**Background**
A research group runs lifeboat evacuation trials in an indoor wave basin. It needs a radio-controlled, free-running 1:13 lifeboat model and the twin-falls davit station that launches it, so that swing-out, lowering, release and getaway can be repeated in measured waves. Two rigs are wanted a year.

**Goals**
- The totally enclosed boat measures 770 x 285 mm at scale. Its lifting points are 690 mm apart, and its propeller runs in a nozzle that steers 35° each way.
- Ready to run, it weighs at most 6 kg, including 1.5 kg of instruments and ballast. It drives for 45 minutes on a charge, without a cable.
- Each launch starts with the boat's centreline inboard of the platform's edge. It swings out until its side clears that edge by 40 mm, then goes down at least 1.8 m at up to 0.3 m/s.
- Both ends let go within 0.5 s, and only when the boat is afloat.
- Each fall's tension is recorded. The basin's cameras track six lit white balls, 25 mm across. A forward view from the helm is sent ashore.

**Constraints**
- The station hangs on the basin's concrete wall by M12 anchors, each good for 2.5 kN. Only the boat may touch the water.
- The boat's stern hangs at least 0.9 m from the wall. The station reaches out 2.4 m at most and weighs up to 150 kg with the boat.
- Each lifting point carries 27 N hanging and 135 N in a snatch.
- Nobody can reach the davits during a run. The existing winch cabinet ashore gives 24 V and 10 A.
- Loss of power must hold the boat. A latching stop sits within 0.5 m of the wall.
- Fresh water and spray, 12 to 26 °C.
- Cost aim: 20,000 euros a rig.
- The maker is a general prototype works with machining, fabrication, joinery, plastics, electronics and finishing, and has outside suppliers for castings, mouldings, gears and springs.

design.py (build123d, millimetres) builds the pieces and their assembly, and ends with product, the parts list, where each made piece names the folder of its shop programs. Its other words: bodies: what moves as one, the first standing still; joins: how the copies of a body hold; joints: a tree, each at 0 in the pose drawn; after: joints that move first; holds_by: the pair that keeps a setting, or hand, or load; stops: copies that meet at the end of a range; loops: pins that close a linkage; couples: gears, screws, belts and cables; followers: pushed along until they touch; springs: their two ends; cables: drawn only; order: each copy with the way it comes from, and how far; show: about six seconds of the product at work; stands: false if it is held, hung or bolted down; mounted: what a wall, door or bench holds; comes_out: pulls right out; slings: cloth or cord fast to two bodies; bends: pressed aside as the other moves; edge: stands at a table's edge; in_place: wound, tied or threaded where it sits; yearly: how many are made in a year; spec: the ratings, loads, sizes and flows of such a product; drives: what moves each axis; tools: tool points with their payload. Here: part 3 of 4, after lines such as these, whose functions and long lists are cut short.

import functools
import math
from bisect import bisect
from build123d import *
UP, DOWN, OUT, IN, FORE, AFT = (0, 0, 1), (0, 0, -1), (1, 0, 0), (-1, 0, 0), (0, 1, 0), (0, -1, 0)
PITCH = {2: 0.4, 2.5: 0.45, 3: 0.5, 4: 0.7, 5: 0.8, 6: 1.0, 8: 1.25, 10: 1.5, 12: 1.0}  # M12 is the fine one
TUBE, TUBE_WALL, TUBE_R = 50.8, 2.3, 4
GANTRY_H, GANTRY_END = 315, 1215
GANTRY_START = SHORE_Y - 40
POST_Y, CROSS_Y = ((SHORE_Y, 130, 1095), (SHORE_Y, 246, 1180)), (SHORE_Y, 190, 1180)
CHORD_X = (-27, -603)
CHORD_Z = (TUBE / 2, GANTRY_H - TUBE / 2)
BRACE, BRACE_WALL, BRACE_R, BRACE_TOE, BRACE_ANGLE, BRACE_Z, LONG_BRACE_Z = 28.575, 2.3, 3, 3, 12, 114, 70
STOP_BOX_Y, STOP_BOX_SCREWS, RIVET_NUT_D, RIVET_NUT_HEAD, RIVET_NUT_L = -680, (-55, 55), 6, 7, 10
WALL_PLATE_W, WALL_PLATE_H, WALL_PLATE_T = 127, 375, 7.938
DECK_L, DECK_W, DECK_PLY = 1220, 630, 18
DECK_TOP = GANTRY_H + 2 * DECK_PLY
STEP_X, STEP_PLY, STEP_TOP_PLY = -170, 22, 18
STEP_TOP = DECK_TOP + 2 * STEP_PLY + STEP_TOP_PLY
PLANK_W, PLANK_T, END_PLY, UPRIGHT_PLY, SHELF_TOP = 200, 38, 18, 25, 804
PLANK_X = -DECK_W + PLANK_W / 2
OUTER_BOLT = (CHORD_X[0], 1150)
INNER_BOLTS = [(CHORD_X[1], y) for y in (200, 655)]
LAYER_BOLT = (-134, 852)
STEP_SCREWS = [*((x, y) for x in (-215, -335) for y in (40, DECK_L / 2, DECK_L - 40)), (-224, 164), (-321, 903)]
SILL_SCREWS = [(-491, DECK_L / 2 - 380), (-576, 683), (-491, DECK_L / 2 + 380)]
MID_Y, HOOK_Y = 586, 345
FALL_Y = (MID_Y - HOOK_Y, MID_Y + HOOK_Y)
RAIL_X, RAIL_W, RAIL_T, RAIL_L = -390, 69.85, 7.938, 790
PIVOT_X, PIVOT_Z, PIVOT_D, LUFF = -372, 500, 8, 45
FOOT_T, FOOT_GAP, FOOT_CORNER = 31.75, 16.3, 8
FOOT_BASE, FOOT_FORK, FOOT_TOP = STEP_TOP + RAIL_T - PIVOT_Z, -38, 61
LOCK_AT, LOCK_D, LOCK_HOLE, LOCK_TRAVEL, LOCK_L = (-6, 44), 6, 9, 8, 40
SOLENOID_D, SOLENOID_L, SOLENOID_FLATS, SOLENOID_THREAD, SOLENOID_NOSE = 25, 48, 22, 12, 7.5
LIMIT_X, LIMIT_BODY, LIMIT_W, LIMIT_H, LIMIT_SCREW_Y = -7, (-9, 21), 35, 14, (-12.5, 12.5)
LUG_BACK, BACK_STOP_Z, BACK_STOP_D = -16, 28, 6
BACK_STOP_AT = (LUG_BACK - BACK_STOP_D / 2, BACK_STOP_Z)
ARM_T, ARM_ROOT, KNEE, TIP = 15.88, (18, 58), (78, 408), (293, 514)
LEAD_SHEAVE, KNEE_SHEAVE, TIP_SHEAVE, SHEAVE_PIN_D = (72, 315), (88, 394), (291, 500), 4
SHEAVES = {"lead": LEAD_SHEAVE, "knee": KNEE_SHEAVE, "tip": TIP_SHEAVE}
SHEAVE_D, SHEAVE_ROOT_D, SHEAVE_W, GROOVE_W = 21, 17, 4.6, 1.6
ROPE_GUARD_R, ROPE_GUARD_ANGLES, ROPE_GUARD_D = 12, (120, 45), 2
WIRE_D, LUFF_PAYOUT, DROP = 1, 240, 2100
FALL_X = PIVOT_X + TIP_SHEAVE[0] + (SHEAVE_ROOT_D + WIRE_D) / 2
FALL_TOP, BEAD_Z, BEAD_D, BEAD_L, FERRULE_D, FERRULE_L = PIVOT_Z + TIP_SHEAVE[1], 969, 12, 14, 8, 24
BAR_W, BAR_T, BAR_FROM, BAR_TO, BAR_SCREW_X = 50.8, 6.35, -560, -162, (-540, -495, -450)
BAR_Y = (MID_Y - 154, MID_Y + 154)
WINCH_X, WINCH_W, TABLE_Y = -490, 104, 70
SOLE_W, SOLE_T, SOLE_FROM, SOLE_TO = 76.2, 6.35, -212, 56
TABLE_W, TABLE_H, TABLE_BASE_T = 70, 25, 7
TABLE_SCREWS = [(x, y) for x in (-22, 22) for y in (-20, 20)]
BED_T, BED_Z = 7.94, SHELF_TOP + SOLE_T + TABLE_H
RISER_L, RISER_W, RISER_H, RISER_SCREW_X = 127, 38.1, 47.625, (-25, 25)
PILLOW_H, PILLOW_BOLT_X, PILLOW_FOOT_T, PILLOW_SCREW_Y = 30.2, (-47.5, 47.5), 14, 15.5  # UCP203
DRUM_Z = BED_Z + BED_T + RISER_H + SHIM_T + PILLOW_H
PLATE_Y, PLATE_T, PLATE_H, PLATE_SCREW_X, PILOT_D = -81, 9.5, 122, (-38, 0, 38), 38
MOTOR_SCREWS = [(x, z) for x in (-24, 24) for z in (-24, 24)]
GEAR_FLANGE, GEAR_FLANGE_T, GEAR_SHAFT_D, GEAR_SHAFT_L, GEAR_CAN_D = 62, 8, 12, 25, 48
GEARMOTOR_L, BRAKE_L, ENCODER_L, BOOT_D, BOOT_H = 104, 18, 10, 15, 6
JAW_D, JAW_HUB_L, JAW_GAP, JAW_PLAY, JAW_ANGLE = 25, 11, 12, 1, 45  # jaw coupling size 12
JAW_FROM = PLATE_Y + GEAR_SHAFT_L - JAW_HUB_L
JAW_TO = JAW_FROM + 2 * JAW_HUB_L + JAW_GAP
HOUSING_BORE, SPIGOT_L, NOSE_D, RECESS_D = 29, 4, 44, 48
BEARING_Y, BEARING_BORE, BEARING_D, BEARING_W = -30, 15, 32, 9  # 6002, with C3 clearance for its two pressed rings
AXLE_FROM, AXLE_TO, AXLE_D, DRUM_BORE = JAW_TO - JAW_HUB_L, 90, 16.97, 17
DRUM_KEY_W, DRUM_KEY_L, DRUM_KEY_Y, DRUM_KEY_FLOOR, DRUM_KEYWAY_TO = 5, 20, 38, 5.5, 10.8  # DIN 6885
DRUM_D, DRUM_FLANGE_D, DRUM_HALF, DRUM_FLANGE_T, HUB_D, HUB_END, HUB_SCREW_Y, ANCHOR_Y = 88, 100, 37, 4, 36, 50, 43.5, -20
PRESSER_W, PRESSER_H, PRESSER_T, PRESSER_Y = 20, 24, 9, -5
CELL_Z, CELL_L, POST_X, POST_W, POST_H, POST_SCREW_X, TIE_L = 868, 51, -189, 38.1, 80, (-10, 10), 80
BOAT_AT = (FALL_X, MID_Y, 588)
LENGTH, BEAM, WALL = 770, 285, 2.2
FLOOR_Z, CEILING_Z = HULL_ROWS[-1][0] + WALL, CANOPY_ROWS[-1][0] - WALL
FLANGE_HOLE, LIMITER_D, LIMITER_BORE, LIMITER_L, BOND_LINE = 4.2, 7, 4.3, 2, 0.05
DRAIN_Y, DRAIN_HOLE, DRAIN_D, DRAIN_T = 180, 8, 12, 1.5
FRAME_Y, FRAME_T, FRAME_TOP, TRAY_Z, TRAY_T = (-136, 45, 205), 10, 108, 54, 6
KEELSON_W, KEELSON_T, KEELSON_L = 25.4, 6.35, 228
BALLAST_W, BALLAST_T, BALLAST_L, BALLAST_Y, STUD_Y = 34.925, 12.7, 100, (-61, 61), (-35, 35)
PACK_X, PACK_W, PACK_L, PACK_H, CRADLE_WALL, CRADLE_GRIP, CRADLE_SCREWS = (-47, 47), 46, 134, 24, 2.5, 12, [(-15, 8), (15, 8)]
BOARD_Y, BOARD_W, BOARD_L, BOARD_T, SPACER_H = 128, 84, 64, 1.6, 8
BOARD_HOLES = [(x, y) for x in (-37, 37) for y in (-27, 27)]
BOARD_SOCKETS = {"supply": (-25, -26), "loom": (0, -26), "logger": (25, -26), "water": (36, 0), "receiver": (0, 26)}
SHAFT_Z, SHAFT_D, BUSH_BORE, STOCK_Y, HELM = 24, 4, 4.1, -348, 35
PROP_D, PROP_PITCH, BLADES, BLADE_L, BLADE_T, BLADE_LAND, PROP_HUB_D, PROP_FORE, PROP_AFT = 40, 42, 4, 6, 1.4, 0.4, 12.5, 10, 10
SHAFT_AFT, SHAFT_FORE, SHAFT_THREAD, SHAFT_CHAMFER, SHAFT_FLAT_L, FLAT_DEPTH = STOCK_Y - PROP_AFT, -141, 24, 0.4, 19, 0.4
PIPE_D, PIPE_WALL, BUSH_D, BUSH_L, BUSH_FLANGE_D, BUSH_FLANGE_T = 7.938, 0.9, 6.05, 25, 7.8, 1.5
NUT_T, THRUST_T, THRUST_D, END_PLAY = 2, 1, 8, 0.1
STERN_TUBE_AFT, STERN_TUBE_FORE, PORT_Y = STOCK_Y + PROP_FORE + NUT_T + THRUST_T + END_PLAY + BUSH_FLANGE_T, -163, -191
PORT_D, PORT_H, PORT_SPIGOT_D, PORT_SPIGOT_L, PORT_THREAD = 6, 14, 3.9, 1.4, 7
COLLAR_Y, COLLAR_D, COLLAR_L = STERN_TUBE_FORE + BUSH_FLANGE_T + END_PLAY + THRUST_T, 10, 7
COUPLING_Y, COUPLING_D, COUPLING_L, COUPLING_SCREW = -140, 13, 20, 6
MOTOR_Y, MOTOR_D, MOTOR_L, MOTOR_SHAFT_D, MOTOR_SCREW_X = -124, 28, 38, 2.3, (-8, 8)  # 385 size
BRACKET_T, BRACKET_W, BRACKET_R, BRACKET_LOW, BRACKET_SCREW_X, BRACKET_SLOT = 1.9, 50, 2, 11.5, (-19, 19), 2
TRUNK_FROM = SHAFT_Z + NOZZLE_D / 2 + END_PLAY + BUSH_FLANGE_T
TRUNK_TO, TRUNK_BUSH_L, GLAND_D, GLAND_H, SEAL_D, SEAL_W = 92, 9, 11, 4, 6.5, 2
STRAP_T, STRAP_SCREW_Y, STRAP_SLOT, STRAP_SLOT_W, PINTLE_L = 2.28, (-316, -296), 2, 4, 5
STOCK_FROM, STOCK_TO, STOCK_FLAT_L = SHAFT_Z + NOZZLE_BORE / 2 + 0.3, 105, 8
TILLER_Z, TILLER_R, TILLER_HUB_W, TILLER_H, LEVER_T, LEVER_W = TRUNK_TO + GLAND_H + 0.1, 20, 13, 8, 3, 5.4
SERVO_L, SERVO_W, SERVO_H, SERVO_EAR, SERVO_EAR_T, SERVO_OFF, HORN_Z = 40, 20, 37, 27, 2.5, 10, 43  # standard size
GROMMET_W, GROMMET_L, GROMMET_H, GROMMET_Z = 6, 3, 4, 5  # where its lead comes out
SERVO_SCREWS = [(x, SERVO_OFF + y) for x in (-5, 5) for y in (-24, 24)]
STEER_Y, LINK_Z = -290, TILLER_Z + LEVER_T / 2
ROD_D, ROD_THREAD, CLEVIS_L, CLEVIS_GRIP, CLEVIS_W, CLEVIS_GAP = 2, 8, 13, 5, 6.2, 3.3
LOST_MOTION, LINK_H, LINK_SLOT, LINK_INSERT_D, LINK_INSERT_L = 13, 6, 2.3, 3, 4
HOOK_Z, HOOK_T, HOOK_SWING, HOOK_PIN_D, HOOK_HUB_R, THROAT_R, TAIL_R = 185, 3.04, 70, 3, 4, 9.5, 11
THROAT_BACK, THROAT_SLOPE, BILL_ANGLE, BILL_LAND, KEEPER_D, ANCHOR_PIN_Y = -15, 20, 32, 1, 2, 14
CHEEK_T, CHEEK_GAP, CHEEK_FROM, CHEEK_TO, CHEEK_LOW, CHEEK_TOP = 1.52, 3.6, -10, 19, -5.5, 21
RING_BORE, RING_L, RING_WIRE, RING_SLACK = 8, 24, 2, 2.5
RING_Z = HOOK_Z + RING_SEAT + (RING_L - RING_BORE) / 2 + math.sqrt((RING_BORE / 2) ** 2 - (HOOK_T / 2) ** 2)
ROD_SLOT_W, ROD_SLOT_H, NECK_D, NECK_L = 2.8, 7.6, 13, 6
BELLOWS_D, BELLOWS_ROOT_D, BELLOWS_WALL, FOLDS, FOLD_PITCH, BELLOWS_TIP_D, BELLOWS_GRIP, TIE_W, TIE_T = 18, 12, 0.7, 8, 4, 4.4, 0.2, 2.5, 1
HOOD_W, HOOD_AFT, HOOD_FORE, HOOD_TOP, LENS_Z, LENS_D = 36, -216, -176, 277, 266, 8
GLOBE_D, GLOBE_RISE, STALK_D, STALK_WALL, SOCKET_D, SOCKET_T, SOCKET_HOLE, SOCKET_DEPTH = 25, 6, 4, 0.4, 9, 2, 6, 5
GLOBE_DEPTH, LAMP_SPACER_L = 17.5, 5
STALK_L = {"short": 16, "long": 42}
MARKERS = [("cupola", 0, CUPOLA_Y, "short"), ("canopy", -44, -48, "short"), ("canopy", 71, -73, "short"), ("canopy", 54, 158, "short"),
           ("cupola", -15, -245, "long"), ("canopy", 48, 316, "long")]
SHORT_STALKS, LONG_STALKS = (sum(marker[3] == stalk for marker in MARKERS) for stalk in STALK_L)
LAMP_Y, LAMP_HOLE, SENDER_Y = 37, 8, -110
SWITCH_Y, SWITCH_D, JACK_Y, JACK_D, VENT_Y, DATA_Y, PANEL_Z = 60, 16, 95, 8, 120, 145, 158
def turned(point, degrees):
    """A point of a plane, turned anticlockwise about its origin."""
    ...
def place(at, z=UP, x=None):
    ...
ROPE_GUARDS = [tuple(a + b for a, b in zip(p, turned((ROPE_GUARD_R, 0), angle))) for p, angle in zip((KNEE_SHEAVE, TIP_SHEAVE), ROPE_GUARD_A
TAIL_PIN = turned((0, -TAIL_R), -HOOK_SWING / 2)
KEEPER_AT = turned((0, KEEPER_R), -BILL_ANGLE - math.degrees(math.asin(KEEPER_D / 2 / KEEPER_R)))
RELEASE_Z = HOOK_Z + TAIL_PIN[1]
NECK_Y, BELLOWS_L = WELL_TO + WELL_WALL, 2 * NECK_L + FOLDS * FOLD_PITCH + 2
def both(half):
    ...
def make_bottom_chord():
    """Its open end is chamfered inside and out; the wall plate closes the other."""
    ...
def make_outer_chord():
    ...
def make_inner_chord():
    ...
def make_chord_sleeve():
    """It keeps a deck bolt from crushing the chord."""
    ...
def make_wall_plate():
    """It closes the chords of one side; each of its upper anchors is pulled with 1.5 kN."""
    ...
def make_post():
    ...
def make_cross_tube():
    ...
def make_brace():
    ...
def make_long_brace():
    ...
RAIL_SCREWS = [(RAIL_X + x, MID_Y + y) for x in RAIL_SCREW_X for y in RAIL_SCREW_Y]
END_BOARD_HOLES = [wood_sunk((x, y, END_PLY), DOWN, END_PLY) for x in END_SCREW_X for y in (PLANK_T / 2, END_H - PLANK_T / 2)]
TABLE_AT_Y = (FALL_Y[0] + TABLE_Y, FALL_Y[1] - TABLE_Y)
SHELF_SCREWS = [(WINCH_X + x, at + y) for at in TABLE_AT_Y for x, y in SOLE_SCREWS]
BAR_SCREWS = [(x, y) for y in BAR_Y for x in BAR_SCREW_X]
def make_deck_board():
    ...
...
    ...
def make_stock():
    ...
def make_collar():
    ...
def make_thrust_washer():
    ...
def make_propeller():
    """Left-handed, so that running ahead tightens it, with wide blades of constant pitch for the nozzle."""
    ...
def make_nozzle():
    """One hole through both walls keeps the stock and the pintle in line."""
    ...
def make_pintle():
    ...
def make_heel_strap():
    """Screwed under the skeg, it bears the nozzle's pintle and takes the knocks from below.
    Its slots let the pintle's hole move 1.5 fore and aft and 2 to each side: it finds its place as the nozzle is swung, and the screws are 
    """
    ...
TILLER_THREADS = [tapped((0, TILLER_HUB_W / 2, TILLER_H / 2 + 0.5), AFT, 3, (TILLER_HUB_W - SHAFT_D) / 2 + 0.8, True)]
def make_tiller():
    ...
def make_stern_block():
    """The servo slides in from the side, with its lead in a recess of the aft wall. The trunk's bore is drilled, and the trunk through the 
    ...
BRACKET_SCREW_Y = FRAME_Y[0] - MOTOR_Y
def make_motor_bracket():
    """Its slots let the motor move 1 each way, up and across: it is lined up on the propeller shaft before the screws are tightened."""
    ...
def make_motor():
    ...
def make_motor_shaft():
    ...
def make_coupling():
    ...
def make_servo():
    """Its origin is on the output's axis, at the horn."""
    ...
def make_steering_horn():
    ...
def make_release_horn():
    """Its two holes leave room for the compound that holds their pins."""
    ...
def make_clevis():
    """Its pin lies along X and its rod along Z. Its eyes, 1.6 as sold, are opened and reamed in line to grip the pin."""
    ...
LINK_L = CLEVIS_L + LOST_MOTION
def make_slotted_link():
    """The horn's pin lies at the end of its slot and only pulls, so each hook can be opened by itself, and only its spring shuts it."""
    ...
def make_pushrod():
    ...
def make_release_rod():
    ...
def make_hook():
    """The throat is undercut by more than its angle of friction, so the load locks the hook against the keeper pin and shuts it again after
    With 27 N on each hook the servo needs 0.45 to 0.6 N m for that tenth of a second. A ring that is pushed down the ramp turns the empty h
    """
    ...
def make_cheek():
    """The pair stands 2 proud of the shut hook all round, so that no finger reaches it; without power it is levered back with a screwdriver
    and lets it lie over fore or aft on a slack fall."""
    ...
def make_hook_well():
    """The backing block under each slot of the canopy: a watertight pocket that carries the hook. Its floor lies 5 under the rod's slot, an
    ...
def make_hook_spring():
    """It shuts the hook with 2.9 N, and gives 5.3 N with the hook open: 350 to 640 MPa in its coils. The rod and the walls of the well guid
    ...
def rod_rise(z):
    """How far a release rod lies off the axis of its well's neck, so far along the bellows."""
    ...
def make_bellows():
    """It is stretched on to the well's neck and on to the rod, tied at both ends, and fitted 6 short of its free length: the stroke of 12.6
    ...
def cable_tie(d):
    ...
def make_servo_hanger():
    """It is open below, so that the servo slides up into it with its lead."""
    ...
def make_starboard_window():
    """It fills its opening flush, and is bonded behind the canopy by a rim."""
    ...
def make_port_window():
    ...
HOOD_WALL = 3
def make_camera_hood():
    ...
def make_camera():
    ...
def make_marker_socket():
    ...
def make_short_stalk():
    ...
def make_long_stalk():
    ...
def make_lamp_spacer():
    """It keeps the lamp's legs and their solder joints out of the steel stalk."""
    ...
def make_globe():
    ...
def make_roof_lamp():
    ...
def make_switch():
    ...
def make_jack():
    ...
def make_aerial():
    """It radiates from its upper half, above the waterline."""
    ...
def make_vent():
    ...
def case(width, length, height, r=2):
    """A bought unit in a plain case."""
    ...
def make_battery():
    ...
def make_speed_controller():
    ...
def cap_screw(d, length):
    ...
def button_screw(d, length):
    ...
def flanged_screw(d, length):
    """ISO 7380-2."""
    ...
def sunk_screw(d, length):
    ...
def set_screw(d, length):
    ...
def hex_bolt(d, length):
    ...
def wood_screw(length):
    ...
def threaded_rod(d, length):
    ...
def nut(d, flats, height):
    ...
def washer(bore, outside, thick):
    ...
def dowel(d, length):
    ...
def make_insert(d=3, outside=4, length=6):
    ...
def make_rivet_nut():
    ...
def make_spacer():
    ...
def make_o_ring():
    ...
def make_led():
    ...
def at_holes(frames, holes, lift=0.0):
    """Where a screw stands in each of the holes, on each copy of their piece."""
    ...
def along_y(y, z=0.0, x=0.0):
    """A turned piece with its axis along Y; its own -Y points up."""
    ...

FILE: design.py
def on_davit(point, y, thick=0.0):
    """A flat piece of the davit that stands across the station, centred on y."""
    return place((PIVOT_X + point[0], y + thick / 2, PIVOT_Z + point[1]), AFT, OUT)


def on_post(side, turn, z):
    """The foot of a brace, on the middle post of one side."""
    return Location((CHORD_X[side], POST_Y[side][1], z), (0, 0, turn)) * Location((0, TUBE / 2, 0), (BRACE_ANGLE, 0, 0))


def spot(frame, *point):
    return [round(v, 3) for v in (frame * Pos(*point)).position]


def link(a, b, pin_axis):
    """The clevises at two pins, each with Z toward the other."""
    a, b = Vector(a), Vector(b)
    return [BOAT * place(a, b - a, pin_axis), BOAT * place(b, a - b, pin_axis)]


BOAT = Location(BOAT_AT)
WINCHES = [Location((WINCH_X, y, 0), (0, 0, turn)) for y, turn in zip(FALL_Y, (0, 180))]
AXES = [w * along_y(0, DRUM_Z) for w in WINCHES]
BEDS = [w * Pos(0, 0, BED_Z) for w in WINCHES]
PLATES = [w * place((0, PLATE_Y + PLATE_T, DRUM_Z), AFT, OUT) for w in WINCHES]
BOOTS = [at * place((0, GEAR_CAN_D / 2 - 1.6, PLATE_Y - GEARMOTOR_L - BRAKE_L / 2), FORE) for at in AXES]
JAW_HUBS = [at * hub for at in AXES for hub in (Pos(0, 0, JAW_FROM), Location((0, 0, JAW_TO), (0, 180, 0)))]
SOLES = [Pos(WINCH_X, y, SHELF_TOP) for y in TABLE_AT_Y]
TABLES = [sole * Pos(0, 0, SOLE_T) for sole in SOLES]
CELL_X = WINCH_X + POST_X + POST_W / 2
GUARDS = [Pos(WINCH_X - WINCH_W / 2, y, BED_Z) for y in FALL_Y]
RAIL = Pos(RAIL_X, MID_Y, STEP_TOP)
LOCKS = [along_y(y + FOOT_T / 2, PIVOT_Z + LOCK_AT[1], PIVOT_X + LOCK_AT[0]) for y in FALL_Y]
LIMITS = [Pos(PIVOT_X + LIMIT_X, y, PIVOT_Z + FOOT_TOP) for y in FALL_Y]
RING_TOP_Z = BOAT_AT[2] + RING_Z + RING_L / 2 + RING_WIRE
ENDS = [place((PLANK_X, END_PLY, STEP_TOP), AFT, OUT), place((PLANK_X, DECK_L - END_PLY, STEP_TOP), FORE, IN)]
STOP_BOX = Pos(CHORD_X[1], STOP_BOX_Y, GANTRY_H)
LEAD_PLUGS = [(-520, -14, 752), (-560, DECK_L + 14, 752)]
TRAY = BOAT * Pos(0, 0, TRAY_Z)
SHELF_Z = TRAY_Z + TRAY_T
KEELSON = BOAT * Pos(0, FRAME_Y[1], FLOOR_Z)
BRACKET = BOAT * Pos(0, MOTOR_Y, 0)
MOTOR = BOAT * place((0, MOTOR_Y, SHAFT_Z), AFT, OUT)
STEERING_SERVO = BOAT * Pos(0, STEER_Y, LINK_Z)
RELEASE_SERVO = BOAT * place((0, 0, RELEASE_Z), OUT, DOWN)
WELLS = [BOAT * Location((0, end * HOOK_Y, HOOK_Z), (0, 0, 90 + 90 * end)) for end in (-1, 1)]
STEERING_LINK = link((TILLER_R, STOCK_Y, LINK_Z), (TILLER_R, STEER_Y, LINK_Z), UP)
RELEASE_LINKS = [link((0, end * (HOOK_Y - TAIL_PIN[0]), RELEASE_Z), (0, -end * TAIL_PIN[0], RELEASE_Z + end * TAIL_PIN[1]), OUT) for end in (-1, 1)]
CLEVISES, SLOTTED_LINKS = STEERING_LINK + [ends[0] for ends in RELEASE_LINKS], [ends[1] for ends in RELEASE_LINKS]
STRAP, DRAIN = BOAT * Pos(0, STOCK_Y, -STRAP_T), BOAT * Pos(0, DRAIN_Y, FLOOR_Z - WALL)
NECKS = [at * along_y(NECK_Y, TAIL_PIN[1]) * Rot(0, 0, turn) for at, turn in zip(WELLS, (0, 180))]
TIE_FROM_END = (NECK_L - TIE_W) / 2
MARKER_AT = [BOAT * Location(s) for s in marker_spots()]
STALK_FOOT = 3 - SOCKET_DEPTH
STALK_TOPS = [at * Pos(0, 0, STALK_FOOT + STALK_L[m[3]]) for at, m in zip(MARKER_AT, MARKERS)]
PANEL_AT = [BOAT * Location(panel_spot(y)) for y in (SWITCH_Y, JACK_Y, VENT_Y, DATA_Y)]
WATER_PINS = [BOAT * Location(s) for s in water_pin_spots()]
ESC_AT, FUSE_AT, PACK_PLUG_AT, LOGGER_AT, RECEIVER_AT, AERIAL_AT, PLUG_AT = (52, -108), (55, 142), (57, 102), (0, 0), (0, 184), (-46, 190), (0, -58)
CHARGE_FUSE_AT = (-ESC_AT[0], ESC_AT[1])

SERVO_EARS = [servo * Pos(*p, SERVO_EAR - HORN_Z) for servo in (STEERING_SERVO, RELEASE_SERVO) for p in SERVO_SCREWS]
FRAME_INSERTS = [BOAT * Pos(*p, TRAY_Z) for p in TRAY_SCREWS + [(x, FRAME_Y[0]) for x in BRACKET_SCREW_X]]
SKEG_INSERTS = [BOAT * place((0, y, 0), DOWN) for y in STRAP_SCREW_Y]
DECK_BOLTS = [(*OUTER_BOLT, DECK_TOP, GANTRY_H - TUBE), *((*p, STEP_TOP, GANTRY_H - TUBE) for p in INNER_BOLTS), (*LAYER_BOLT, DECK_TOP, GANTRY_H)]
WASHER_T = 1.6

if __name__ == "__main__":
    bottom_chord, post, cross_tube = make_bottom_chord(), make_post(), make_cross_tube()
    deck_board, step_board, end_board, upright = make_deck_board(), make_step_board(), make_end_board(), make_upright()
    foot, arm, sheave, pivot_bolt = make_foot(), make_arm(), make_sheave(), make_pivot_bolt()
    ballast, cradle, water_pin, stern_bush, thrust_washer = make_ballast(), make_cradle(), make_water_pin(), make_stern_bush(), make_thrust_washer()
    hook_well, hook, cheek, clevis, servo = make_hook_well(), make_hook(), make_cheek(), make_clevis(), make_servo()
    socket, globe, led, insert, limiter, flange_screw = make_marker_socket(), make_globe(), make_led(), make_insert(), make_limiter(), flanged_screw(3, 10)
    m3x8, m3x10, m3_set, m6x20, m8_washer = button_screw(3, 8), button_screw(3, 10), set_screw(3, 4), sunk_screw(6, 20), washer(8.4, 16, WASHER_T)
    wood30, wood40, wood60, wood80 = (wood_screw(length) for length in (30, 40, 60, 80))
    assembly = Compound(children=[
        *[Pos(x, 0, CHORD_Z[0]) * bottom_chord for x in CHORD_X],  # Bottom chord
        Pos(CHORD_X[0], 0, CHORD_Z[1]) * make_outer_chord(),  # Outer chord-1
        Pos(CHORD_X[1], 0, CHORD_Z[1]) * make_inner_chord(),  # Inner chord-1
        *[Pos(*p, GANTRY_H - TUBE) * make_chord_sleeve() for p in (OUTER_BOLT, *INNER_BOLTS)],  # Chord sleeve
        *[Location((x, y, TUBE), (90, 0, 0)) * post for x, ys in zip(CHORD_X, POST_Y) for y in ys],  # Post
        *[Location((CHORD_X[0] - TUBE / 2, y, z), (0, 0, 90)) * cross_tube for z in CHORD_Z for y in CROSS_Y],  # Cross tube
        *[on_post(side, turn, BRACE_Z) * make_brace() for side, turn in ((0, 0), (0, 180), (1, 0))],  # Brace
        on_post(1, 180, LONG_BRACE_Z) * make_long_brace(),  # Long brace-1
        *[place((x, GANTRY_START - WALL_PLATE_T, 0), FORE, IN) * make_wall_plate() for x in CHORD_X],  # Wall plate
        *[STOP_BOX * Pos(0, y, 0) * make_rivet_nut() for y in STOP_BOX_SCREWS],  # Rivet nut
        STOP_BOX * make_stop_box(),  # Stop box-1
        STOP_BOX * Pos(0, 0, 55) * make_stop_button(),  # Stop button-1
        *[STOP_BOX * Pos(0, y, 3) * cap_screw(4, 12) for y in STOP_BOX_SCREWS],  # Stop box screw
        *[Pos(0, 0, GANTRY_H + k * DECK_PLY) * deck_board for k in range(2)],  # Deck board
        *[Pos(0, 0, DECK_TOP + k * STEP_PLY) * step_board for k in range(2)],  # Step board
        Pos(0, 0, STEP_TOP - STEP_TOP_PLY) * make_step_top(),  # Step top-1
        *[Pos(*p, STEP_TOP) * wood80 for p in STEP_SCREWS],  # Step screw
        Pos(*OUTER_BOLT, DECK_TOP + WASHER_T) * hex_bolt(8, 100),  # Outer bolt-1
        *[Pos(*p, STEP_TOP + WASHER_T) * hex_bolt(8, 160) for p in INNER_BOLTS],  # Inner bolt
        Pos(*LAYER_BOLT, DECK_TOP + WASHER_T) * hex_bolt(8, 50),  # Layer bolt-1
        *[Pos(x, y, top) * m8_washer for x, y, top, _ in DECK_BOLTS],  # Head washer
        *[Pos(x, y, low - WASHER_T) * m8_washer for x, y, _, low in DECK_BOLTS],  # Nut washer
        *[place((x, y, low - WASHER_T), DOWN) * nut(8, 13, 6.8) for x, y, _, low in DECK_BOLTS],  # Deck nut
        Pos(PLANK_X, DECK_L / 2, STEP_TOP) * make_sill(),  # Sill-1
        *[Pos(*p, STEP_TOP + PLANK_T) * wood80 for p in SILL_SCREWS],  # Sill screw
        *[end * Pos(0, 0, -UPRIGHT_PLY) * upright for end in ENDS],  # Upright
        *[end * end_board for end in ENDS],  # End board
        Pos(PLANK_X, DECK_L / 2, SHELF_TOP - PLANK_T) * make_shelf(),  # Shelf-1
        *[at * wood80 for at in at_holes(ENDS, END_BOARD_HOLES[::2])],  # Lower end screw
        *[at * wood60 for at in at_holes(ENDS, END_BOARD_HOLES[1::2])],  # Upper end screw
        *[Pos(0, y, SHELF_TOP) * make_steadying_bar() for y in BAR_Y],  # Steadying bar
        *[Pos(BAR_TO, y, SHELF_TOP) * make_pad() for y in BAR_Y],  # Pad
        *[Pos(*p, SHELF_TOP + BAR_T) * wood30 for p in BAR_SCREWS],  # Bar screw
        RAIL * make_rail(),  # Rail-1
        *[Pos(*p, STEP_TOP + RAIL_T) * wood40 for p in RAIL_SCREWS],  # Rail screw
        *[on_davit((0, 0), y, FOOT_T) * foot for y in FALL_Y],  # Foot
        *[at * m6x20 for at in at_holes([RAIL], RAIL_HOLES[len(RAIL_SCREWS):])],  # Foot screw
        *[on_davit(BACK_STOP_AT, y, 30) * dowel(BACK_STOP_D, 30) for y in FALL_Y],  # Back stop
        *[on_davit((0, 0), y, ARM_T) * arm for y in FALL_Y],  # Arm
        *[on_davit((0, 0), y, -FOOT_T) * pivot_bolt for y in FALL_Y],  # Pivot bolt
        *[along_y(y - FOOT_T / 2 + PIVOT_SHANK, PIVOT_Z, PIVOT_X) * washer(6.4, 12, WASHER_T) for y in FALL_Y],  # Pivot washer
        *[along_y(y - FOOT_T / 2 + PIVOT_SHANK + WASHER_T, PIVOT_Z, PIVOT_X) * nut(6, 10, 7) for y in FALL_Y],  # Pivot nut
        *[at * make_lock_solenoid() for at in LOCKS],  # Lock solenoid
        *[at * Pos(0, 0, -SOLENOID_NOSE - LOCK_TRAVEL) * make_lock_bolt() for at in LOCKS],  # Lock bolt
        *[at * make_limit_switch() for at in LIMITS],  # Limit switch
        *[at * place((LIMIT_TIP, 0, LIMIT_H / 2), IN) * make_limit_plunger() for at in LIMITS],  # Limit plunger
        *[at * Pos(0, y, LIMIT_H) * cap_screw(3, 20) for at in LIMITS for y in LIMIT_SCREW_Y],  # Limit screw
        *[on_davit(p, y) * sheave for y in FALL_Y for p in SHEAVES.values()],  # Sheave
        *[on_davit(p, y, 16) * dowel(SHEAVE_PIN_D, 16) for y in FALL_Y for p in SHEAVES.values()],  # Sheave pin
        *[on_davit(p, y, 16) * dowel(ROPE_GUARD_D, 16) for y in FALL_Y for p in ROPE_GUARDS],  # Rope guard
        *[Pos(FALL_X, y, BEAD_Z) * make_bead() for y in FALL_Y],  # Stop bead
        *[Pos(FALL_X, y, RING_TOP_Z + 3) * make_ferrule() for y in FALL_Y],  # Ferrule
        *[along_y(y, BOAT_AT[2] + RING_Z, FALL_X) * make_ring() for y in FALL_Y],  # Ring
        *[at * make_sole_plate() for at in SOLES],  # Sole plate
        *[Pos(*p, SHELF_TOP + SOLE_T) * wood30 for p in SHELF_SCREWS],  # Sole screw
        *[at * Pos(POST_X, 0, 0) * make_cell_post() for at in TABLES],  # Cell post
        *[at * sunk_screw(6, 16) for at in at_holes(SOLES, SOLE_HOLES[-2:])],  # Cell post screw
        *[at * make_table_base() for at in TABLES],  # Table base
        *[at * make_table_slide() for at in TABLES],  # Table slide
        *[at * Pos(*p, TABLE_BASE_T) * cap_screw(5, 12) for at in TABLES for p in TABLE_SCREWS],  # Table screw
        *[at * make_winch_bed() for at in BEDS],  # Winch bed
        *[at * cap_screw(5, 16) for at in at_holes(BEDS, BED_HOLES[:4])],  # Bed screw
        *[Pos(WINCH_X, y, BED_Z + BED_T) * make_riser() for y in TABLE_AT_Y],  # Riser
        *[at * m6x20 for at in at_holes(BEDS, BED_HOLES[4:6])],  # Riser screw
        *[at * make_motor_plate() for at in PLATES],  # Motor plate
        *[at * sunk_screw(4, 16) for at in at_holes(BEDS, BED_HOLES[6:9])],  # Plate screw
        *[at * make_bearing_housing() for at in AXES],  # Bearing housing
        *[at * sunk_screw(4, 20) for at in at_holes(PLATES, PLATE_HOLES[-2:])],  # Housing screw
        *[at * Pos(0, 0, BEARING_Y) * washer(20.6, BEARING_D, BEARING_W) for at in AXES],  # Bearing outer ring
        *[at * Pos(0, 0, BEARING_Y) * washer(BEARING_BORE, 20.5, BEARING_W) for at in AXES],  # Bearing inner ring
        *[at * make_drum_axle() for at in AXES],  # Drum axle
        *[at * make_drum() for at in AXES],  # Drum
        *[at * make_drum_key() for at in AXES],  # Drum key
        *[at * place((0, -DRUM_KEY_FLOOR - DRUM_KEY_W - 6, HUB_SCREW_Y), AFT) * set_screw(5, 6) for at in AXES],  # Drum set screw
        *[at * make_jaw_hub() for at in JAW_HUBS],  # Jaw hub
        *[at * Pos(0, 0, JAW_FROM + JAW_HUB_L) * make_spider() for at in AXES],  # Spider
        *[at * Pos(0, 0, JAW_HUB_L / 2) * make_key() for at in JAW_HUBS],  # Key
        *[at * set_screw(4, 5) for at in at_holes(JAW_HUBS, JAW_HOLES)],  # Axle set screw
        *[at * button_screw(4, 8) for at in at_holes(AXES, DRUM_HOLES[1:])],  # Anchor screw
        *[at * make_fall_coil() for at in AXES],  # Fall coil
        *[Pos(WINCH_X, y, BED_Z + BED_T + RISER_H) * make_pillow_shim() for y in TABLE_AT_Y],  # Pillow shim
        *[along_y(y, DRUM_Z, WINCH_X) * make_pillow_block() for y in TABLE_AT_Y],  # Pillow block
        *[at * Pos(0, 0, TABLE_Y) * make_pillow_insert() for at in AXES],  # Pillow insert
        *[at * place((0, -AXLE_D / 2 - 6, TABLE_Y + PILLOW_SCREW_Y), AFT) * set_screw(6, 6) for at in AXES],  # Pillow set screw
        *[Pos(WINCH_X + x, y, DRUM_Z - PILLOW_H + PILLOW_FOOT_T) * washer(10.5, 20, 2) for y in TABLE_AT_Y for x in PILLOW_BOLT_X],  # Pillow washer
        *[Pos(WINCH_X + x, y, DRUM_Z - PILLOW_H + PILLOW_FOOT_T + 2) * hex_bolt(10, 30) for y in TABLE_AT_Y for x in PILLOW_BOLT_X],  # Pillow bolt
        *[at * Pos(0, 0, PLATE_Y) * make_gearmotor() for at in AXES],  # Gearmotor
        *[at * Pos(0, 0, PLATE_Y) * make_gearmotor_shaft() for at in AXES],  # Gearmotor shaft
        *[at * Pos(0, 0, PLATE_Y - GEARMOTOR_L) * make_winch_brake() for at in AXES],  # Winch brake
        *[at * Pos(0, 0, PLATE_Y - GEARMOTOR_L - BRAKE_L) * make_winch_encoder() for at in AXES],  # Winch encoder
        *[at * make_lead_boot() for at in BOOTS],  # Lead boot
        *[at * place((*p, PLATE_Y - GEAR_FLANGE_T), DOWN) * cap_screw(5, 30) for at in AXES for p in MOTOR_SCREWS],  # Gearmotor screw
        *[at * make_drum_guard() for at in GUARDS],  # Drum guard
        *[at * m3x8 for at in at_holes(GUARDS, GUARD_HOLES)],  # Guard screw
        *[place((WINCH_X - WINCH_W / 2, y + side * PRESSER_Y, DRUM_Z), OUT, FORE) * make_presser() for y, side in zip(FALL_Y, (1, -1))],  # Presser
        *[Pos(CELL_X, y, TIE_Z) * make_load_cell() for y in TABLE_AT_Y],  # Load cell
        *[place((CELL_X - POST_W, y, TIE_Z), IN) * cap_screw(6, 50) for y in TABLE_AT_Y],  # Cell screw
        *[place((CELL_X + CELL_L - 12, y, TIE_Z), IN) * threaded_rod(6, TIE_L) for y in TABLE_AT_Y],  # Tie rod
        *[place((x, y, TIE_Z), way) * nut(6, 10, 5.2) for y in TABLE_AT_Y for x, way in ((CELL_X + CELL_L, OUT), (WINCH_X - RISER_L / 2, IN))],  # Tie nut
        *[Pos(*p) * make_lead_plug() for p in LEAD_PLUGS],  # Lead plug
        BOAT * make_hull(),  # Hull-1
        BOAT * make_canopy(),  # Canopy-1
        BOAT * make_nut_ring(),  # Nut ring-1
        BOAT * make_gasket(),  # Gasket-1
        *[BOAT * Location(s) * limiter for s in flange_spots(HULL_RIM + BOND_LINE)],  # Limiter
        BOAT * make_band(),  # Gunwale band-1
        *[BOAT * Location(s) * flange_screw for s in flange_spots(CANOPY_RIM + WALL)],  # Flange screw
        BOAT * make_skeg(),  # Skeg-1
        BOAT * make_stern_block(),  # Stern block-1
        BOAT * make_motor_frame(),  # Motor frame-1
        BOAT * make_middle_frame(),  # Middle frame-1
        BOAT * make_fore_frame(),  # Fore frame-1
        *[at * insert for at in FRAME_INSERTS + SERVO_EARS + SKEG_INSERTS],  # Insert
        *[at * water_pin for at in WATER_PINS],  # Water pin
        DRAIN * make_drain_bush(),  # Drain bush-1
        DRAIN * place((0, 0, -DRAIN_T), DOWN) * washer(5.3, 10, 1),  # Drain washer-1
        DRAIN * place((0, 0, -DRAIN_T - 1), DOWN) * button_screw(5, 6),  # Drain plug-1
        KEELSON * make_keelson(),  # Keelson-1
        *[KEELSON * Pos(0, y, KEELSON_T + k * BALLAST_T) * ballast for k in range(2) for y in BALLAST_Y],  # Ballast
        *[at * threaded_rod(5, 40) for at in at_holes([KEELSON], KEELSON_HOLES, 40.6 - KEELSON_T)],  # Ballast stud
        *[at * nut(5, 8, 6.2) for at in at_holes([KEELSON], KEELSON_HOLES, 2 * BALLAST_T)],  # Ballast nut
        TRAY * make_tray(),  # Tray-1
        *[BOAT * Pos(*p, SHELF_Z) * cap_screw(3, 12) for p in TRAY_SCREWS],  # Tray screw
        *[BOAT * Pos(x, 0, SHELF_Z) * make_battery() for x in PACK_X],  # Battery
        *[BOAT * at * cradle for at in CRADLE_PLACES],  # Cradle
        *[BOAT * Pos(*p, SHELF_Z + CRADLE_FOOT_T) * m3x10 for p in CRADLE_SCREW_AT],  # Cradle screw
        *[BOAT * Pos(x, BOARD_Y + y, SHELF_Z) * make_spacer() for x, y in BOARD_HOLES],  # Spacer
        BOAT * Pos(0, BOARD_Y, SHELF_Z + SPACER_H) * make_interlock_board(),  # Interlock board-1
        *[BOAT * Pos(x, BOARD_Y + y, SHELF_Z + SPACER_H + BOARD_T) * button_screw(3, 6) for x, y in BOARD_HOLES],  # Board screw
        BOAT * Pos(*ESC_AT, SHELF_Z) * make_speed_controller(),  # Speed controller-1
        BOAT * Pos(*FUSE_AT, SHELF_Z) * case(16, 32, 22),  # Drive fuse-1
        BOAT * Pos(-FUSE_AT[0], FUSE_AT[1], SHELF_Z) * case(16, 32, 22),  # Instrument fuse-1
        BOAT * Pos(*CHARGE_FUSE_AT, SHELF_Z) * case(16, 32, 22),  # Charge fuse-1
        *[BOAT * Pos(x, PACK_PLUG_AT[1], SHELF_Z) * case(16, 24, 8) for x in both(PACK_PLUG_AT[0])],  # Pack plug
        BOAT * Pos(*LOGGER_AT, SHELF_Z) * case(34, 52, 20),  # Motion logger-1
        BOAT * Pos(*RECEIVER_AT, SHELF_Z) * case(44, 26, 14),  # Receiver-1
        BOAT * Pos(*AERIAL_AT, SHELF_Z) * make_aerial(),  # Aerial-1
        BOAT * Pos(*PLUG_AT, SHELF_Z) * case(30, 20, 24),  # Canopy plug-1
        BOAT * along_y(STERN_TUBE_AFT, SHAFT_Z) * make_stern_tube(),  # Stern tube-1
        *[BOAT * place((0, y, SHAFT_Z), way) * stern_bush for y, way in ((STERN_TUBE_AFT, AFT), (STERN_TUBE_FORE, FORE))],  # Stern bush
        BOAT * Pos(0, PORT_Y, SHAFT_Z + PIPE_D / 2) * make_grease_port(),  # Grease port-1
        BOAT * Pos(0, PORT_Y, SHAFT_Z + PIPE_D / 2 + PORT_H) * cap_screw(3, 5),  # Grease plug-1
        BOAT * along_y(SHAFT_AFT, SHAFT_Z) * make_shaft(),  # Shaft-1
        BOAT * along_y(STOCK_Y, SHAFT_Z) * make_propeller(),  # Propeller-1
        BOAT * along_y(STOCK_Y + PROP_FORE, SHAFT_Z) * nut(4, 7, NUT_T),  # Propeller nut-1
        *[BOAT * along_y(y, SHAFT_Z) * thrust_washer for y in (STOCK_Y + PROP_FORE + NUT_T, COLLAR_Y - THRUST_T)],  # Thrust washer
        BOAT * along_y(COLLAR_Y, SHAFT_Z) * make_collar(),  # Collar-1
        BOAT * along_y(COUPLING_Y, SHAFT_Z) * make_coupling(),  # Coupling-1
        *[BOAT * Pos(0, y, SHAFT_Z + SHAFT_D / 2 - FLAT_DEPTH + 4) * m3_set for y in (COLLAR_Y + COLLAR_L / 2, COUPLING_Y - COUPLING_SCREW)],  # Shaft set screw
        BOAT * place((MOTOR_SHAFT_D / 2 + 4, COUPLING_Y + COUPLING_SCREW, SHAFT_Z), OUT) * m3_set,  # Motor set screw-1
        MOTOR * make_motor(),  # Motor-1
        MOTOR * make_motor_shaft(),  # Motor shaft-1
        BRACKET * make_motor_bracket(),  # Motor bracket-1
        *[MOTOR * Pos(x, 0, BRACKET_T) * cap_screw(2.5, 5) for x in MOTOR_SCREW_X],  # Motor screw
        *[BRACKET * Pos(x, BRACKET_SCREW_Y, TRAY_Z + BRACKET_T) * m3x8 for x in BRACKET_SCREW_X],  # Bracket screw
        BOAT * Pos(0, STOCK_Y, TRUNK_FROM) * make_trunk(),  # Trunk-1
        BOAT * place((0, STOCK_Y, TRUNK_FROM), DOWN) * make_trunk_bush(),  # Trunk bush-1
        BOAT * Pos(0, STOCK_Y, TRUNK_TO) * make_trunk_gland(),  # Trunk gland-1
        BOAT * Pos(0, STOCK_Y, TRUNK_TO + GLAND_H - SEAL_W / 2) * make_o_ring(),  # Stock seal-1
        BOAT * along_y(STOCK_Y, SHAFT_Z) * make_nozzle(),  # Nozzle-1
        BOAT * Location((0, STOCK_Y, STOCK_FROM), (0, 0, 180)) * make_stock(),  # Stock-1
        BOAT * Pos(0, STOCK_Y, 2 * SHAFT_Z - STOCK_FROM - PINTLE_L) * make_pintle(),  # Pintle-1
        STRAP * make_heel_strap(),  # Heel strap-1
        *[at * Pos(0, 0, STRAP_T) * flanged_screw(3, 8) for at in SKEG_INSERTS],  # Heel screw
        BOAT * Pos(0, STOCK_Y, TILLER_Z) * make_tiller(),  # Tiller-1

        BOAT * place((0, STOCK_Y + SHAFT_D / 2 - FLAT_DEPTH + 4, TILLER_Z + TILLER_THREADS[0]["at"][2]), FORE) * m3_set,  # Tiller set screw-1
        STEERING_SERVO * servo,  # Steering servo-1
        STEERING_SERVO * make_steering_horn(),  # Steering horn-1
        STEERING_LINK[0] * Pos(0, 0, CLEVIS_L - CLEVIS_GRIP) * make_pushrod(),  # Pushrod-1
        *[at * clevis for at in CLEVISES],  # Clevis
        *[at * place((-3, 0, 0), OUT) * dowel(ROD_D, 6) for at in CLEVISES],  # Clevis pin
        *[at * Pos(0, 0, SERVO_EAR_T) * cap_screw(3, 8) for at in SERVO_EARS],  # Servo screw
        BOAT * Pos(0, 0, RELEASE_Z) * make_servo_hanger(),  # Servo hanger-1
        RELEASE_SERVO * servo,  # Release servo-1
        RELEASE_SERVO * make_release_horn(),  # Release horn-1
        *[at * make_slotted_link() for at in SLOTTED_LINKS],  # Slotted link
        *[at * Pos(0, 0, LINK_L) * make_insert(ROD_D, LINK_INSERT_D, LINK_INSERT_L) for at in SLOTTED_LINKS],  # Link insert
        *[at * place((-3, 0, 0), OUT) * dowel(ROD_D, 6) for at in SLOTTED_LINKS],  # Horn pin
        *[ends[0] * Pos(0, 0, CLEVIS_L - CLEVIS_GRIP) * make_release_rod() for ends in RELEASE_LINKS],  # Release rod
        *[ends[0] * Pos(0, 0, CLEVIS_L) * make_hook_spring() for ends in RELEASE_LINKS],  # Hook spring
        *[at * hook_well for at in WELLS],  # Hook well
        *[at * place((-HOOK_T / 2, 0, 0), OUT, FORE) * hook for at in WELLS],  # Hook
        *[at * place((x, 0, 0), OUT, FORE) * cheek for at in WELLS for x in (-CHEEK_GAP / 2 - CHEEK_T, CHEEK_GAP / 2)],  # Cheek
        *[at * place((-3, *KEEPER_AT), OUT) * dowel(KEEPER_D, 6) for at in WELLS],  # Keeper pin
        *[at * place((-12, y, 0), OUT) * dowel(HOOK_PIN_D, 24) for at in WELLS for y in (0, ANCHOR_PIN_Y)],  # Hook pin
        *[at * make_bellows() for at in NECKS],  # Bellows
        *[at * Pos(0, 0, TIE_FROM_END) * cable_tie(NECK_D - BELLOWS_GRIP + 2 * BELLOWS_WALL) for at in NECKS],  # Cuff tie
        *[at * Pos(0, -rod_rise(BELLOWS_L - NECK_L / 2), BELLOWS_L - NECK_L + TIE_FROM_END) * cable_tie(BELLOWS_TIP_D) for at in NECKS],  # Tip tie
        BOAT * make_starboard_window(),  # Starboard window-1
        BOAT * make_port_window(),  # Port window-1
        BOAT * make_camera_hood(),  # Camera hood-1
        BOAT * along_y(HOOD_FORE - HOOD_WALL, LENS_Z) * make_camera(),  # Camera-1
        BOAT * place((0, SENDER_Y, CEILING_Z), DOWN, OUT) * case(26, 38, 10),  # Video sender-1
        BOAT * Pos(0, LAMP_Y, CEILING_Z + WALL) * make_roof_lamp(),  # Roof lamp-1
        *[at * socket for at in MARKER_AT],  # Marker socket
        *[at * Pos(0, 0, STALK_FOOT) * make_short_stalk() for at in MARKER_AT[:SHORT_STALKS]],  # Short stalk
        *[at * Pos(0, 0, STALK_FOOT) * make_long_stalk() for at in MARKER_AT[SHORT_STALKS:]],  # Long stalk
        *[at * make_lamp_spacer() for at in STALK_TOPS],  # Lamp spacer
        *[at * Pos(0, 0, LAMP_SPACER_L) * led for at in STALK_TOPS],  # Marker lamp
        *[at * Pos(0, 0, GLOBE_RISE) * globe for at in STALK_TOPS],  # Globe
        PANEL_AT[0] * make_switch(),  # Main switch-1
        PANEL_AT[0] * place((0, 0, -WALL - 0.4), DOWN) * nut(SWITCH_D, 19, 3),  # Switch nut-1
        PANEL_AT[1] * make_jack(),  # Charging socket-1
        PANEL_AT[2] * make_vent(),  # Vent-1
        PANEL_AT[3] * make_jack(),  # Data socket-1
        *[at * place((0, 0, -WALL - 0.15), DOWN) * nut(JACK_D, 11, 2) for at in PANEL_AT[1:]],  # Socket nut
    ])


# ---- The product
def copies(name, *numbers):
    """Copies of a piece: all up to one number, or those named."""
    return [f"{name}-{k}" for k in (range(1, numbers[0] + 1) if len(numbers) == 1 else numbers)]


def made(folder, material, finish, **more):
    return dict(folder=folder, material=material, finish=finish, **more)


def unit(name, material, finish, grams, **more):
    return dict(bought=name, material=material, finish=finish, grams=grams, **more)


def thread(d, start, end, male=False, pitch=None):
    return {"male": male, "d": d, "pitch": pitch or PITCH[d], "from": list(start), "to": list(end)}


def put(pieces, way=UP, travel=60, **more):
    return {"put": [pieces] if isinstance(pieces, str) else pieces, "from": [round(v, 4) for v in way], "travel": travel, **more}


def group(name, steps, way=UP, travel=200, **more):
    return [{"group": name, "steps": steps}, put("@" + name, way, travel, **more)]


def facing(frame, way=UP):
    return tuple((frame * Pos(*way)).position - frame.position)


def each(name, frames, way=UP, travel=40):
    return [put(f"{name}-{k}", facing(at, way), travel) for k, at in enumerate(frames, 1)]


def lead(d, finish, body, *points, frame=Location()):
    """A cable on one body, through points of its way."""
    p = [Vector(spot(frame, *point)) for point in points]
    ways = [(p[k] - p[max(k - 1, 0)]).normalized() if k == len(p) - 1 else (p[k + 1] - p[k]).normalized() + ((p[k] - p[k - 1]).normalized() if k else Vector()) for k in range(len(p))]
    return {"d": d, "finish": finish, "through": [[body, list(a), [round(v, 3) for v in way.normalized()]] for a, way in zip(p, ways)]}


def aboard(d, colour, *points):
    return lead(d, f"{colour} plastic", "boat", *points, frame=BOAT)


def cores(d, colours, *points):
    """Wires that run side by side."""
    return [aboard(d, colour, *((x + d * (k - (len(colours) - 1) / 2), y, z) for x, y, z in points)) for k, colour in enumerate(colours)]


def on_board(socket, pole=0):
    x, y = BOARD_SOCKETS[socket]
    return x, BOARD_Y + y + 2.5 * pole, BOARD_TOP + 7


def in_boat(frame, z):
    return spot(BOAT.inverse() * frame, 0, 0, z)


def heading(a, b, aside=0.0):
    """Of a straight run of rope between two wheels, whose radii add up to so much where it crosses between them."""
    return math.degrees(math.atan2(b[1] - a[1], b[0] - a[0]) + math.asin(aside / math.dist(a, b)))


def fall(k, end):
    y, r, drum_r, drum = FALL_Y[k], (SHEAVE_ROOT_D + WIRE_D) / 2, (DRUM_D + WIRE_D) / 2, (WINCH_X - PIVOT_X, DRUM_Z - PIVOT_Z)
    down, rise, jib = heading(drum, LEAD_SHEAVE, -drum_r - r), heading(LEAD_SHEAVE, KNEE_SHEAVE, 2 * r), heading(KNEE_SHEAVE, TIP_SHEAVE)

    def on_wheel(body, centre, radius, angle):
        (x, z), (u, w) = turned((0, radius), angle), turned((1, 0), angle)
        return [body, [round(PIVOT_X + centre[0] + x, 2), y, round(PIVOT_Z + centre[1] + z, 2)], [round(u, 3), 0, round(w, 3)]]
    wraps = ((LEAD_SHEAVE, -r, (down, (down + rise) / 2, rise)), (KNEE_SHEAVE, r, (rise, jib)), (TIP_SHEAVE, r, (jib, -30, -90)))
    return {"d": WIRE_D, "finish": "stainless steel", "through": [
        on_wheel("station", drum, drum_r, down), *(on_wheel("davit", centre, radius, angle) for centre, radius, angles in wraps for angle in angles),
        *([f"{end} fall", [FALL_X, y, round(z, 2)], list(DOWN)] for z in (BEAD_Z + BEAD_L, RING_TOP_Z))]}


def lock_lead(k):
    """From a lock's tail to the terminals in its limit switch."""
    return lead(3, "black rubber", "station", (0, 0, SOLENOID_L), (-2, 0, SOLENOID_L + 10), (-18, -6, SOLENOID_L + 14), (-32, -16, SOLENOID_L - 6), (-30, -24, 6),
                spot(LOCKS[k].inverse() * LIMITS[k], LIMIT_BODY[0], 8, LIMIT_H / 2), frame=LOCKS[k])


def arm_steps(k):
    n = k + 1
    sheaves, pins, guards = ([f"{name}-{k * count + i}" for i in range(1, count + 1)] for name, count in (("Sheave", 3), ("Sheave pin", 3), ("Rope guard", 2)))
    return group(f"arm {n}", [put(f"Arm-{n}"), put(sheaves[0], IN), put(sheaves[1:]), put(pins + guards, AFT)], (0.6, 0, 0.8), 120)


def winch_steps(k):
    """Axle, bearing, housing and drum are pressed and keyed together on the bench; the gearmotor plugs into them last."""
    n, inward = k + 1, facing(WINCHES[k], FORE)
    outward = tuple(-v for v in inward)

    def own(name, count=1):
        return [f"{name}-{k * count + i}" for i in range(1, count + 1)]

    def hub(i, way):
        return [put(own("Key", 2)[i]), put(own("Jaw hub", 2)[i], way), put(own("Axle set screw", 2)[i])]
    return [*group(f"sole {n}", [put(own("Sole plate")), put(own("Cell post")), put(own("Cell post screw", 2), DOWN)]), put(own("Sole screw", 4)),
            put(own("Table base") + own("Table slide")), put(own("Table screw", 4)),
            *group(f"bed {n}", [put(own("Winch bed")), put(own("Riser") + own("Motor plate")), put(own("Riser screw", 2) + own("Plate screw", 3), DOWN),
                                put(own("Tie rod"), IN), put(own("Tie nut", 2)[1], IN, 90), put(own("Tie nut", 2)[0], IN), put(own("Load cell"), IN)]),
            put(own("Bed screw", 4)), put(own("Cell screw"), IN), put(own("Pillow shim")),
            {"group": f"drum {n}", "steps": [
                put(own("Bearing housing")),
                *group(f"axle {n}", [put(own("Drum axle")), put(own("Bearing outer ring") + own("Bearing inner ring"), outward), *hub(1, outward)], inward, 60),
                put(own("Drum key")), put(own("Drum"), inward, 140), put(own("Drum set screw")), put(own("Pillow block") + own("Pillow insert"), inward)]},
            {"put": [f"@drum {n}"], "path": [[round(2 * SPIGOT_L * v, 4) for v in inward], [0, 0, 150]]},
            put(own("Housing screw", 2), outward), put(own("Pillow washer", 2)), put(own("Pillow bolt", 2)), put(own("Pillow set screw")),
            *group(f"gearmotor {n}", [put(own("Gearmotor") + own("Gearmotor shaft") + own("Winch brake") + own("Winch encoder") + own("Lead boot")), *hub(0, inward), put(own("Spider"), inward)], outward, 80),
            put(own("Gearmotor screw", 4), outward), put(own("Anchor screw")), {"put": own("Fall coil"), "in_place": "wound"},
            *group(f"guard {n}", [put(own("Drum guard")), put(own("Presser"), OUT)], IN, 60), put(own("Guard screw", 2), IN)]


def hook_steps(k):
    n, along = k + 1, facing(RELEASE_LINKS[k][0])
    cheeks, across = copies("Cheek", 2 * n - 1, 2 * n), facing(WELLS[k], OUT)
    return group(f"well {n}", [
        put(f"Hook well-{n}"), put(f"Hook spring-{n}", UP, 70),
        *group(f"hook {n}", [put(f"Hook-{n}"), {"put": [f"Ring-{n}"], "path": [[round(v, 4) for v in facing(WELLS[k], move)] for move in ((0, 3, -3), (0, 30, 0))]},
                             *group(f"cheeks {n}", [put(f"Keeper pin-{n}"), put(cheeks[0], tuple(-v for v in across), 10), put(cheeks[1], across, 10)], DOWN, 50),
                             put(f"Clevis-{n + 2}", along, 15), put(f"Clevis pin-{n + 2}", OUT, 10)], UP, 70),
        put(copies("Hook pin", 2 * n - 1, 2 * n), OUT), put(f"Release rod-{n}", along), put(f"Bellows-{n}", along, 340), {"put": [f"Cuff tie-{n}", f"Tip tie-{n}"], "in_place": "tied"},
        *group(f"link {n}", [put(f"Slotted link-{n}"), put(f"Link insert-{n}", facing(SLOTTED_LINKS[k]), 10)], along, 15)], DOWN, 120) + [put(f"Horn pin-{n}", OUT, 10)]


ALU, STEEL, STAINLESS, BRASS, NYLON = "aluminium 6061-T6", "mild steel S235", "stainless steel 303", "brass C360", "PA12"
BLUE, ORANGE, GREY, BRIGHT = "#262b55 paint", "#f23a24 paint", "#55535a paint", "aluminium"
GEARMOTOR = "geared DC motor 24 V 40 W 50:1 with keyed 12 mm shaft, encoder and power-off brake"
TABLE, PILLOW, STOP_STATION = "crossed-roller table 70 x 104", "pillow block UCP203", "stop station: latching button 24 V 10 A, with 42-pole connector"
BEARING = "ball bearing 6002-2RS C3, 15 x 32 x 9"
LOCK = "sealed locking solenoid 24 V 5 W, M12 x 1, 6 mm bolt with 8 mm stroke, shot by a spring, with a contact that closes when it is drawn"
LIMIT = "sealed plunger limit switch 24 V 1 A, normally closed, slots 25 apart"
BOAT_MOTOR, STEER_SERVO, HOOK_SERVO = "brushed DC motor 385, 7.2 V 20 W", "metal-geared servo 40 x 20, 6 V, with 20 mm horn", "metal-geared servo 40 x 20, 6 V, with double horn"
HOOK_ENDS = ("aft", "fore")
SLUNG, AFLOAT = {"luff": LUFF}, {"cast off": -RING_SLACK}
UNLOCKED = {"aft lock": LOCK_TRAVEL, "fore lock": LOCK_TRAVEL}
MM_A_DEGREE = round(math.radians((DRUM_D + WIRE_D) / 2), 4)
BOARD_TOP = SHELF_Z + SPACER_H + BOARD_T
TAPED = ["Speed controller-1", "Drive fuse-1", "Instrument fuse-1", "Charge fuse-1", *copies("Pack plug", 2), "Motion logger-1", "Receiver-1", "Aerial-1", "Canopy plug-1"]
SERVO_LEAD = ("brown", "red", "orange")
GROMMET_END = (0, SERVO_OFF - SERVO_L / 2 - GROMMET_L, GROMMET_Z - HORN_Z)
PLUG_TOP, ESC_TOP, LOOM = (*PLUG_AT, SHELF_Z + 24), SHELF_Z + 19, (-34, -58, 206)

product = {
    "name": "Free-running lifeboat model on a twin-falls davit station",
    "yearly": 2,
    "pieces": {
        "Bottom chord": made("bottom_chord", STEEL, BLUE), "Outer chord": made("outer_chord", STEEL, BLUE), "Inner chord": made("inner_chord", STEEL, BLUE),
        "Chord sleeve": made("chord_sleeve", STEEL, BLUE), "Wall plate": made("wall_plate", STEEL, BLUE),
        "Post": made("post", STEEL, BLUE), "Cross tube": made("cross_tube", STEEL, BLUE), "Brace": made("brace", STEEL, BLUE), "Long brace": made("long_brace", STEEL, BLUE),
        "Deck board": made("deck_board", "plywood", "plywood"), "Step board": made("step_board", "plywood", "plywood"), "Step top": made("step_top", "plywood", "plywood"),
        "End board": made("end_board", "plywood", "plywood"), "Upright": made("upright", "plywood", "plywood"),
        "Sill": made("sill", "pine", "pine"), "Shelf": made("shelf", "pine", "pine"),
        "Steadying bar": made("steadying_bar", ALU, BRIGHT),
        "Rail": made("rail", ALU, BRIGHT), "Foot": made("foot", ALU, BRIGHT), "Arm": made("arm", ALU, GREY),
        "Pivot bolt": made("pivot_bolt", STAINLESS, "stainless steel"),
        "Sheave": made("sheave", "acetal (POM)", "white plastic"),
        "Sole plate": made("sole_plate", ALU, BRIGHT), "Cell post": made("cell_post", ALU, BRIGHT), "Winch bed": made("winch_bed", ALU, BRIGHT), "Riser": made("riser", ALU, BRIGHT),
        "Motor plate": made("motor_plate", ALU, BRIGHT), "Bearing housing": made("bearing_housing", ALU, BRIGHT), "Drum": made("drum", ALU, BRIGHT),
        "Drum axle": made("drum_axle", STAINLESS, "stainless steel"), "Drum guard": made("drum_guard", "aluminium 5052-H32", BRIGHT),
        "Presser": made("presser", "felt", "#55565c plastic"),
        "Hull": made("hull", "ABS", ORANGE), "Canopy": made("canopy", "ABS", ORANGE), "Skeg": made("skeg", NYLON, ORANGE),
        "Nut ring": made("nut_ring", ALU, "black paint"), "Gasket": made("gasket", "foam", "black rubber"),
        "Stern block": made("stern_block", NYLON, "white plastic"), "Motor frame": made("motor_frame", NYLON, "white plastic"),
        "Middle frame": made("middle_frame", NYLON, "white plastic"), "Fore frame": made("fore_frame", NYLON, "white plastic"),
        "Tray": made("tray", "phenolic laminate", "#b08a4a plastic"),
        "Keelson": made("keelson", ALU, BRIGHT), "Ballast": made("ballast", STEEL, "zinc steel"), "Cradle": made("cradle", NYLON, "white plastic"),
        "Drain bush": made("drain_bush", BRASS, "brass"), "Water pin": made("water_pin", BRASS, "brass"), "Interlock board": made("interlock_board", "FR4", "green plastic"),
        "Stern tube": made("stern_tube", "brass C260", "brass"), "Stern bush": made("stern_bush", BRASS, "brass"), "Grease port": made("grease_port", BRASS, "brass"),
        "Shaft": made("shaft", "stainless steel 316", "stainless steel", threads=[thread(4, (0, 0, 0), (0, 0, SHAFT_THREAD), True)]),
        "Propeller": made("propeller", BRASS, "brass", threads=[thread(4, (0, 0, -PROP_AFT), (0, 0, PROP_FORE))]),
        "Thrust washer": made("thrust_washer", "PTFE", "white plastic"), "Collar": made("collar", BRASS, "brass"),
        "Motor bracket": made("motor_bracket", "aluminium 5052-H32", BRIGHT),
        "Trunk": made("trunk", "brass C260", "brass"), "Trunk bush": made("trunk_bush", BRASS, "brass"), "Trunk gland": made("trunk_gland", BRASS, "brass"),
        "Nozzle": made("nozzle", BRASS, "brass"), "Stock": made("stock", STAINLESS, "stainless steel"), "Tiller": made("tiller", ALU, BRIGHT),
        "Pintle": made("pintle", STAINLESS, "stainless steel"), "Heel strap": made("heel_strap", "stainless steel 316", "stainless steel"),
        "Slotted link": made("slotted_link", NYLON, "white plastic"),
        "Pushrod": made("pushrod", "stainless steel 304", "stainless steel"), "Release rod": made("release_rod", "stainless steel 304", "stainless steel"),
        "Hook": made("hook", "stainless steel 316", "stainless steel"), "Cheek": made("cheek", "stainless steel 316", "stainless steel"),
        "Hook well": made("hook_well", NYLON, "#4a5052 paint"), "Hook spring": made("hook_spring", "stainless steel 304", "stainless steel"),
        "Servo hanger": made("servo_hanger", NYLON, "white plastic"),
        "Starboard window": made("starboard_window", "resin", "#3a3436 plastic"), "Port window": made("port_window", "resin", "#3a3436 plastic"),
        "Camera hood": made("camera_hood", NYLON, "black paint"), "Marker socket": made("marker_socket", "ABS", "black plastic"),
        "Short stalk": made("short_stalk", "stainless steel 304", "black paint"), "Long stalk": made("long_stalk", "stainless steel 304", "black paint"),
        "Globe": made("globe", "resin", "white plastic"),  # opal; its lamp gives off 50 mW

        "Stop box": unit(STOP_STATION, "PC", "yellow plastic", 220), "Stop button": unit(STOP_STATION, "PC", "red plastic", 40),
        "Rivet nut": unit("countersunk blind rivet nut M4", "stainless steel 304", "stainless steel", 1.3, threads=[thread(4, (0, 0, -3), (0, 0, -RIVET_NUT_L))]),
        "Pad": unit("end cap for flat bar 50.8 x 6.35", "rubber EPDM", "black rubber", 16),
        "Lock solenoid": unit(LOCK, "steel", "zinc steel", 130, threads=[thread(SOLENOID_THREAD, (0, 0, 0), (0, 0, -SOLENOID_NOSE), True)]),
        "Lock bolt": unit(LOCK, "stainless steel 420", "stainless steel", 9),
        "Limit switch": unit(LIMIT, "PA6-GF30", "black plastic", 22), "Limit plunger": unit(LIMIT, STAINLESS, "stainless steel", 2),
        "Stop bead": unit("swaged stop 12 x 14 for 1 mm wire rope", "copper", "red paint", 11.5), "Ferrule": unit("swaged sleeve 8 x 24 for 1 mm wire rope", BRASS, "brass", 9.5),
        "Ring": unit("welded long link 2 x 24 x 8", "stainless steel 316", "stainless steel", 1.6),
        "Jaw hub": unit("jaw coupling hub, size 12, bore 12 with keyway", ALU, BRIGHT, 13, threads=[thread(4, h["at"], Vector(h["at"]) + Vector(h["along"]) * h["depth"]) for h in JAW_HOLES]),
        "Spider": unit("jaw coupling spider, size 12, 98 Shore A, 9 N m", "TPU", "red plastic", 4), "Key": unit("parallel key DIN 6885 B 4 x 4 x 10", "steel C45", "steel", 1.3),
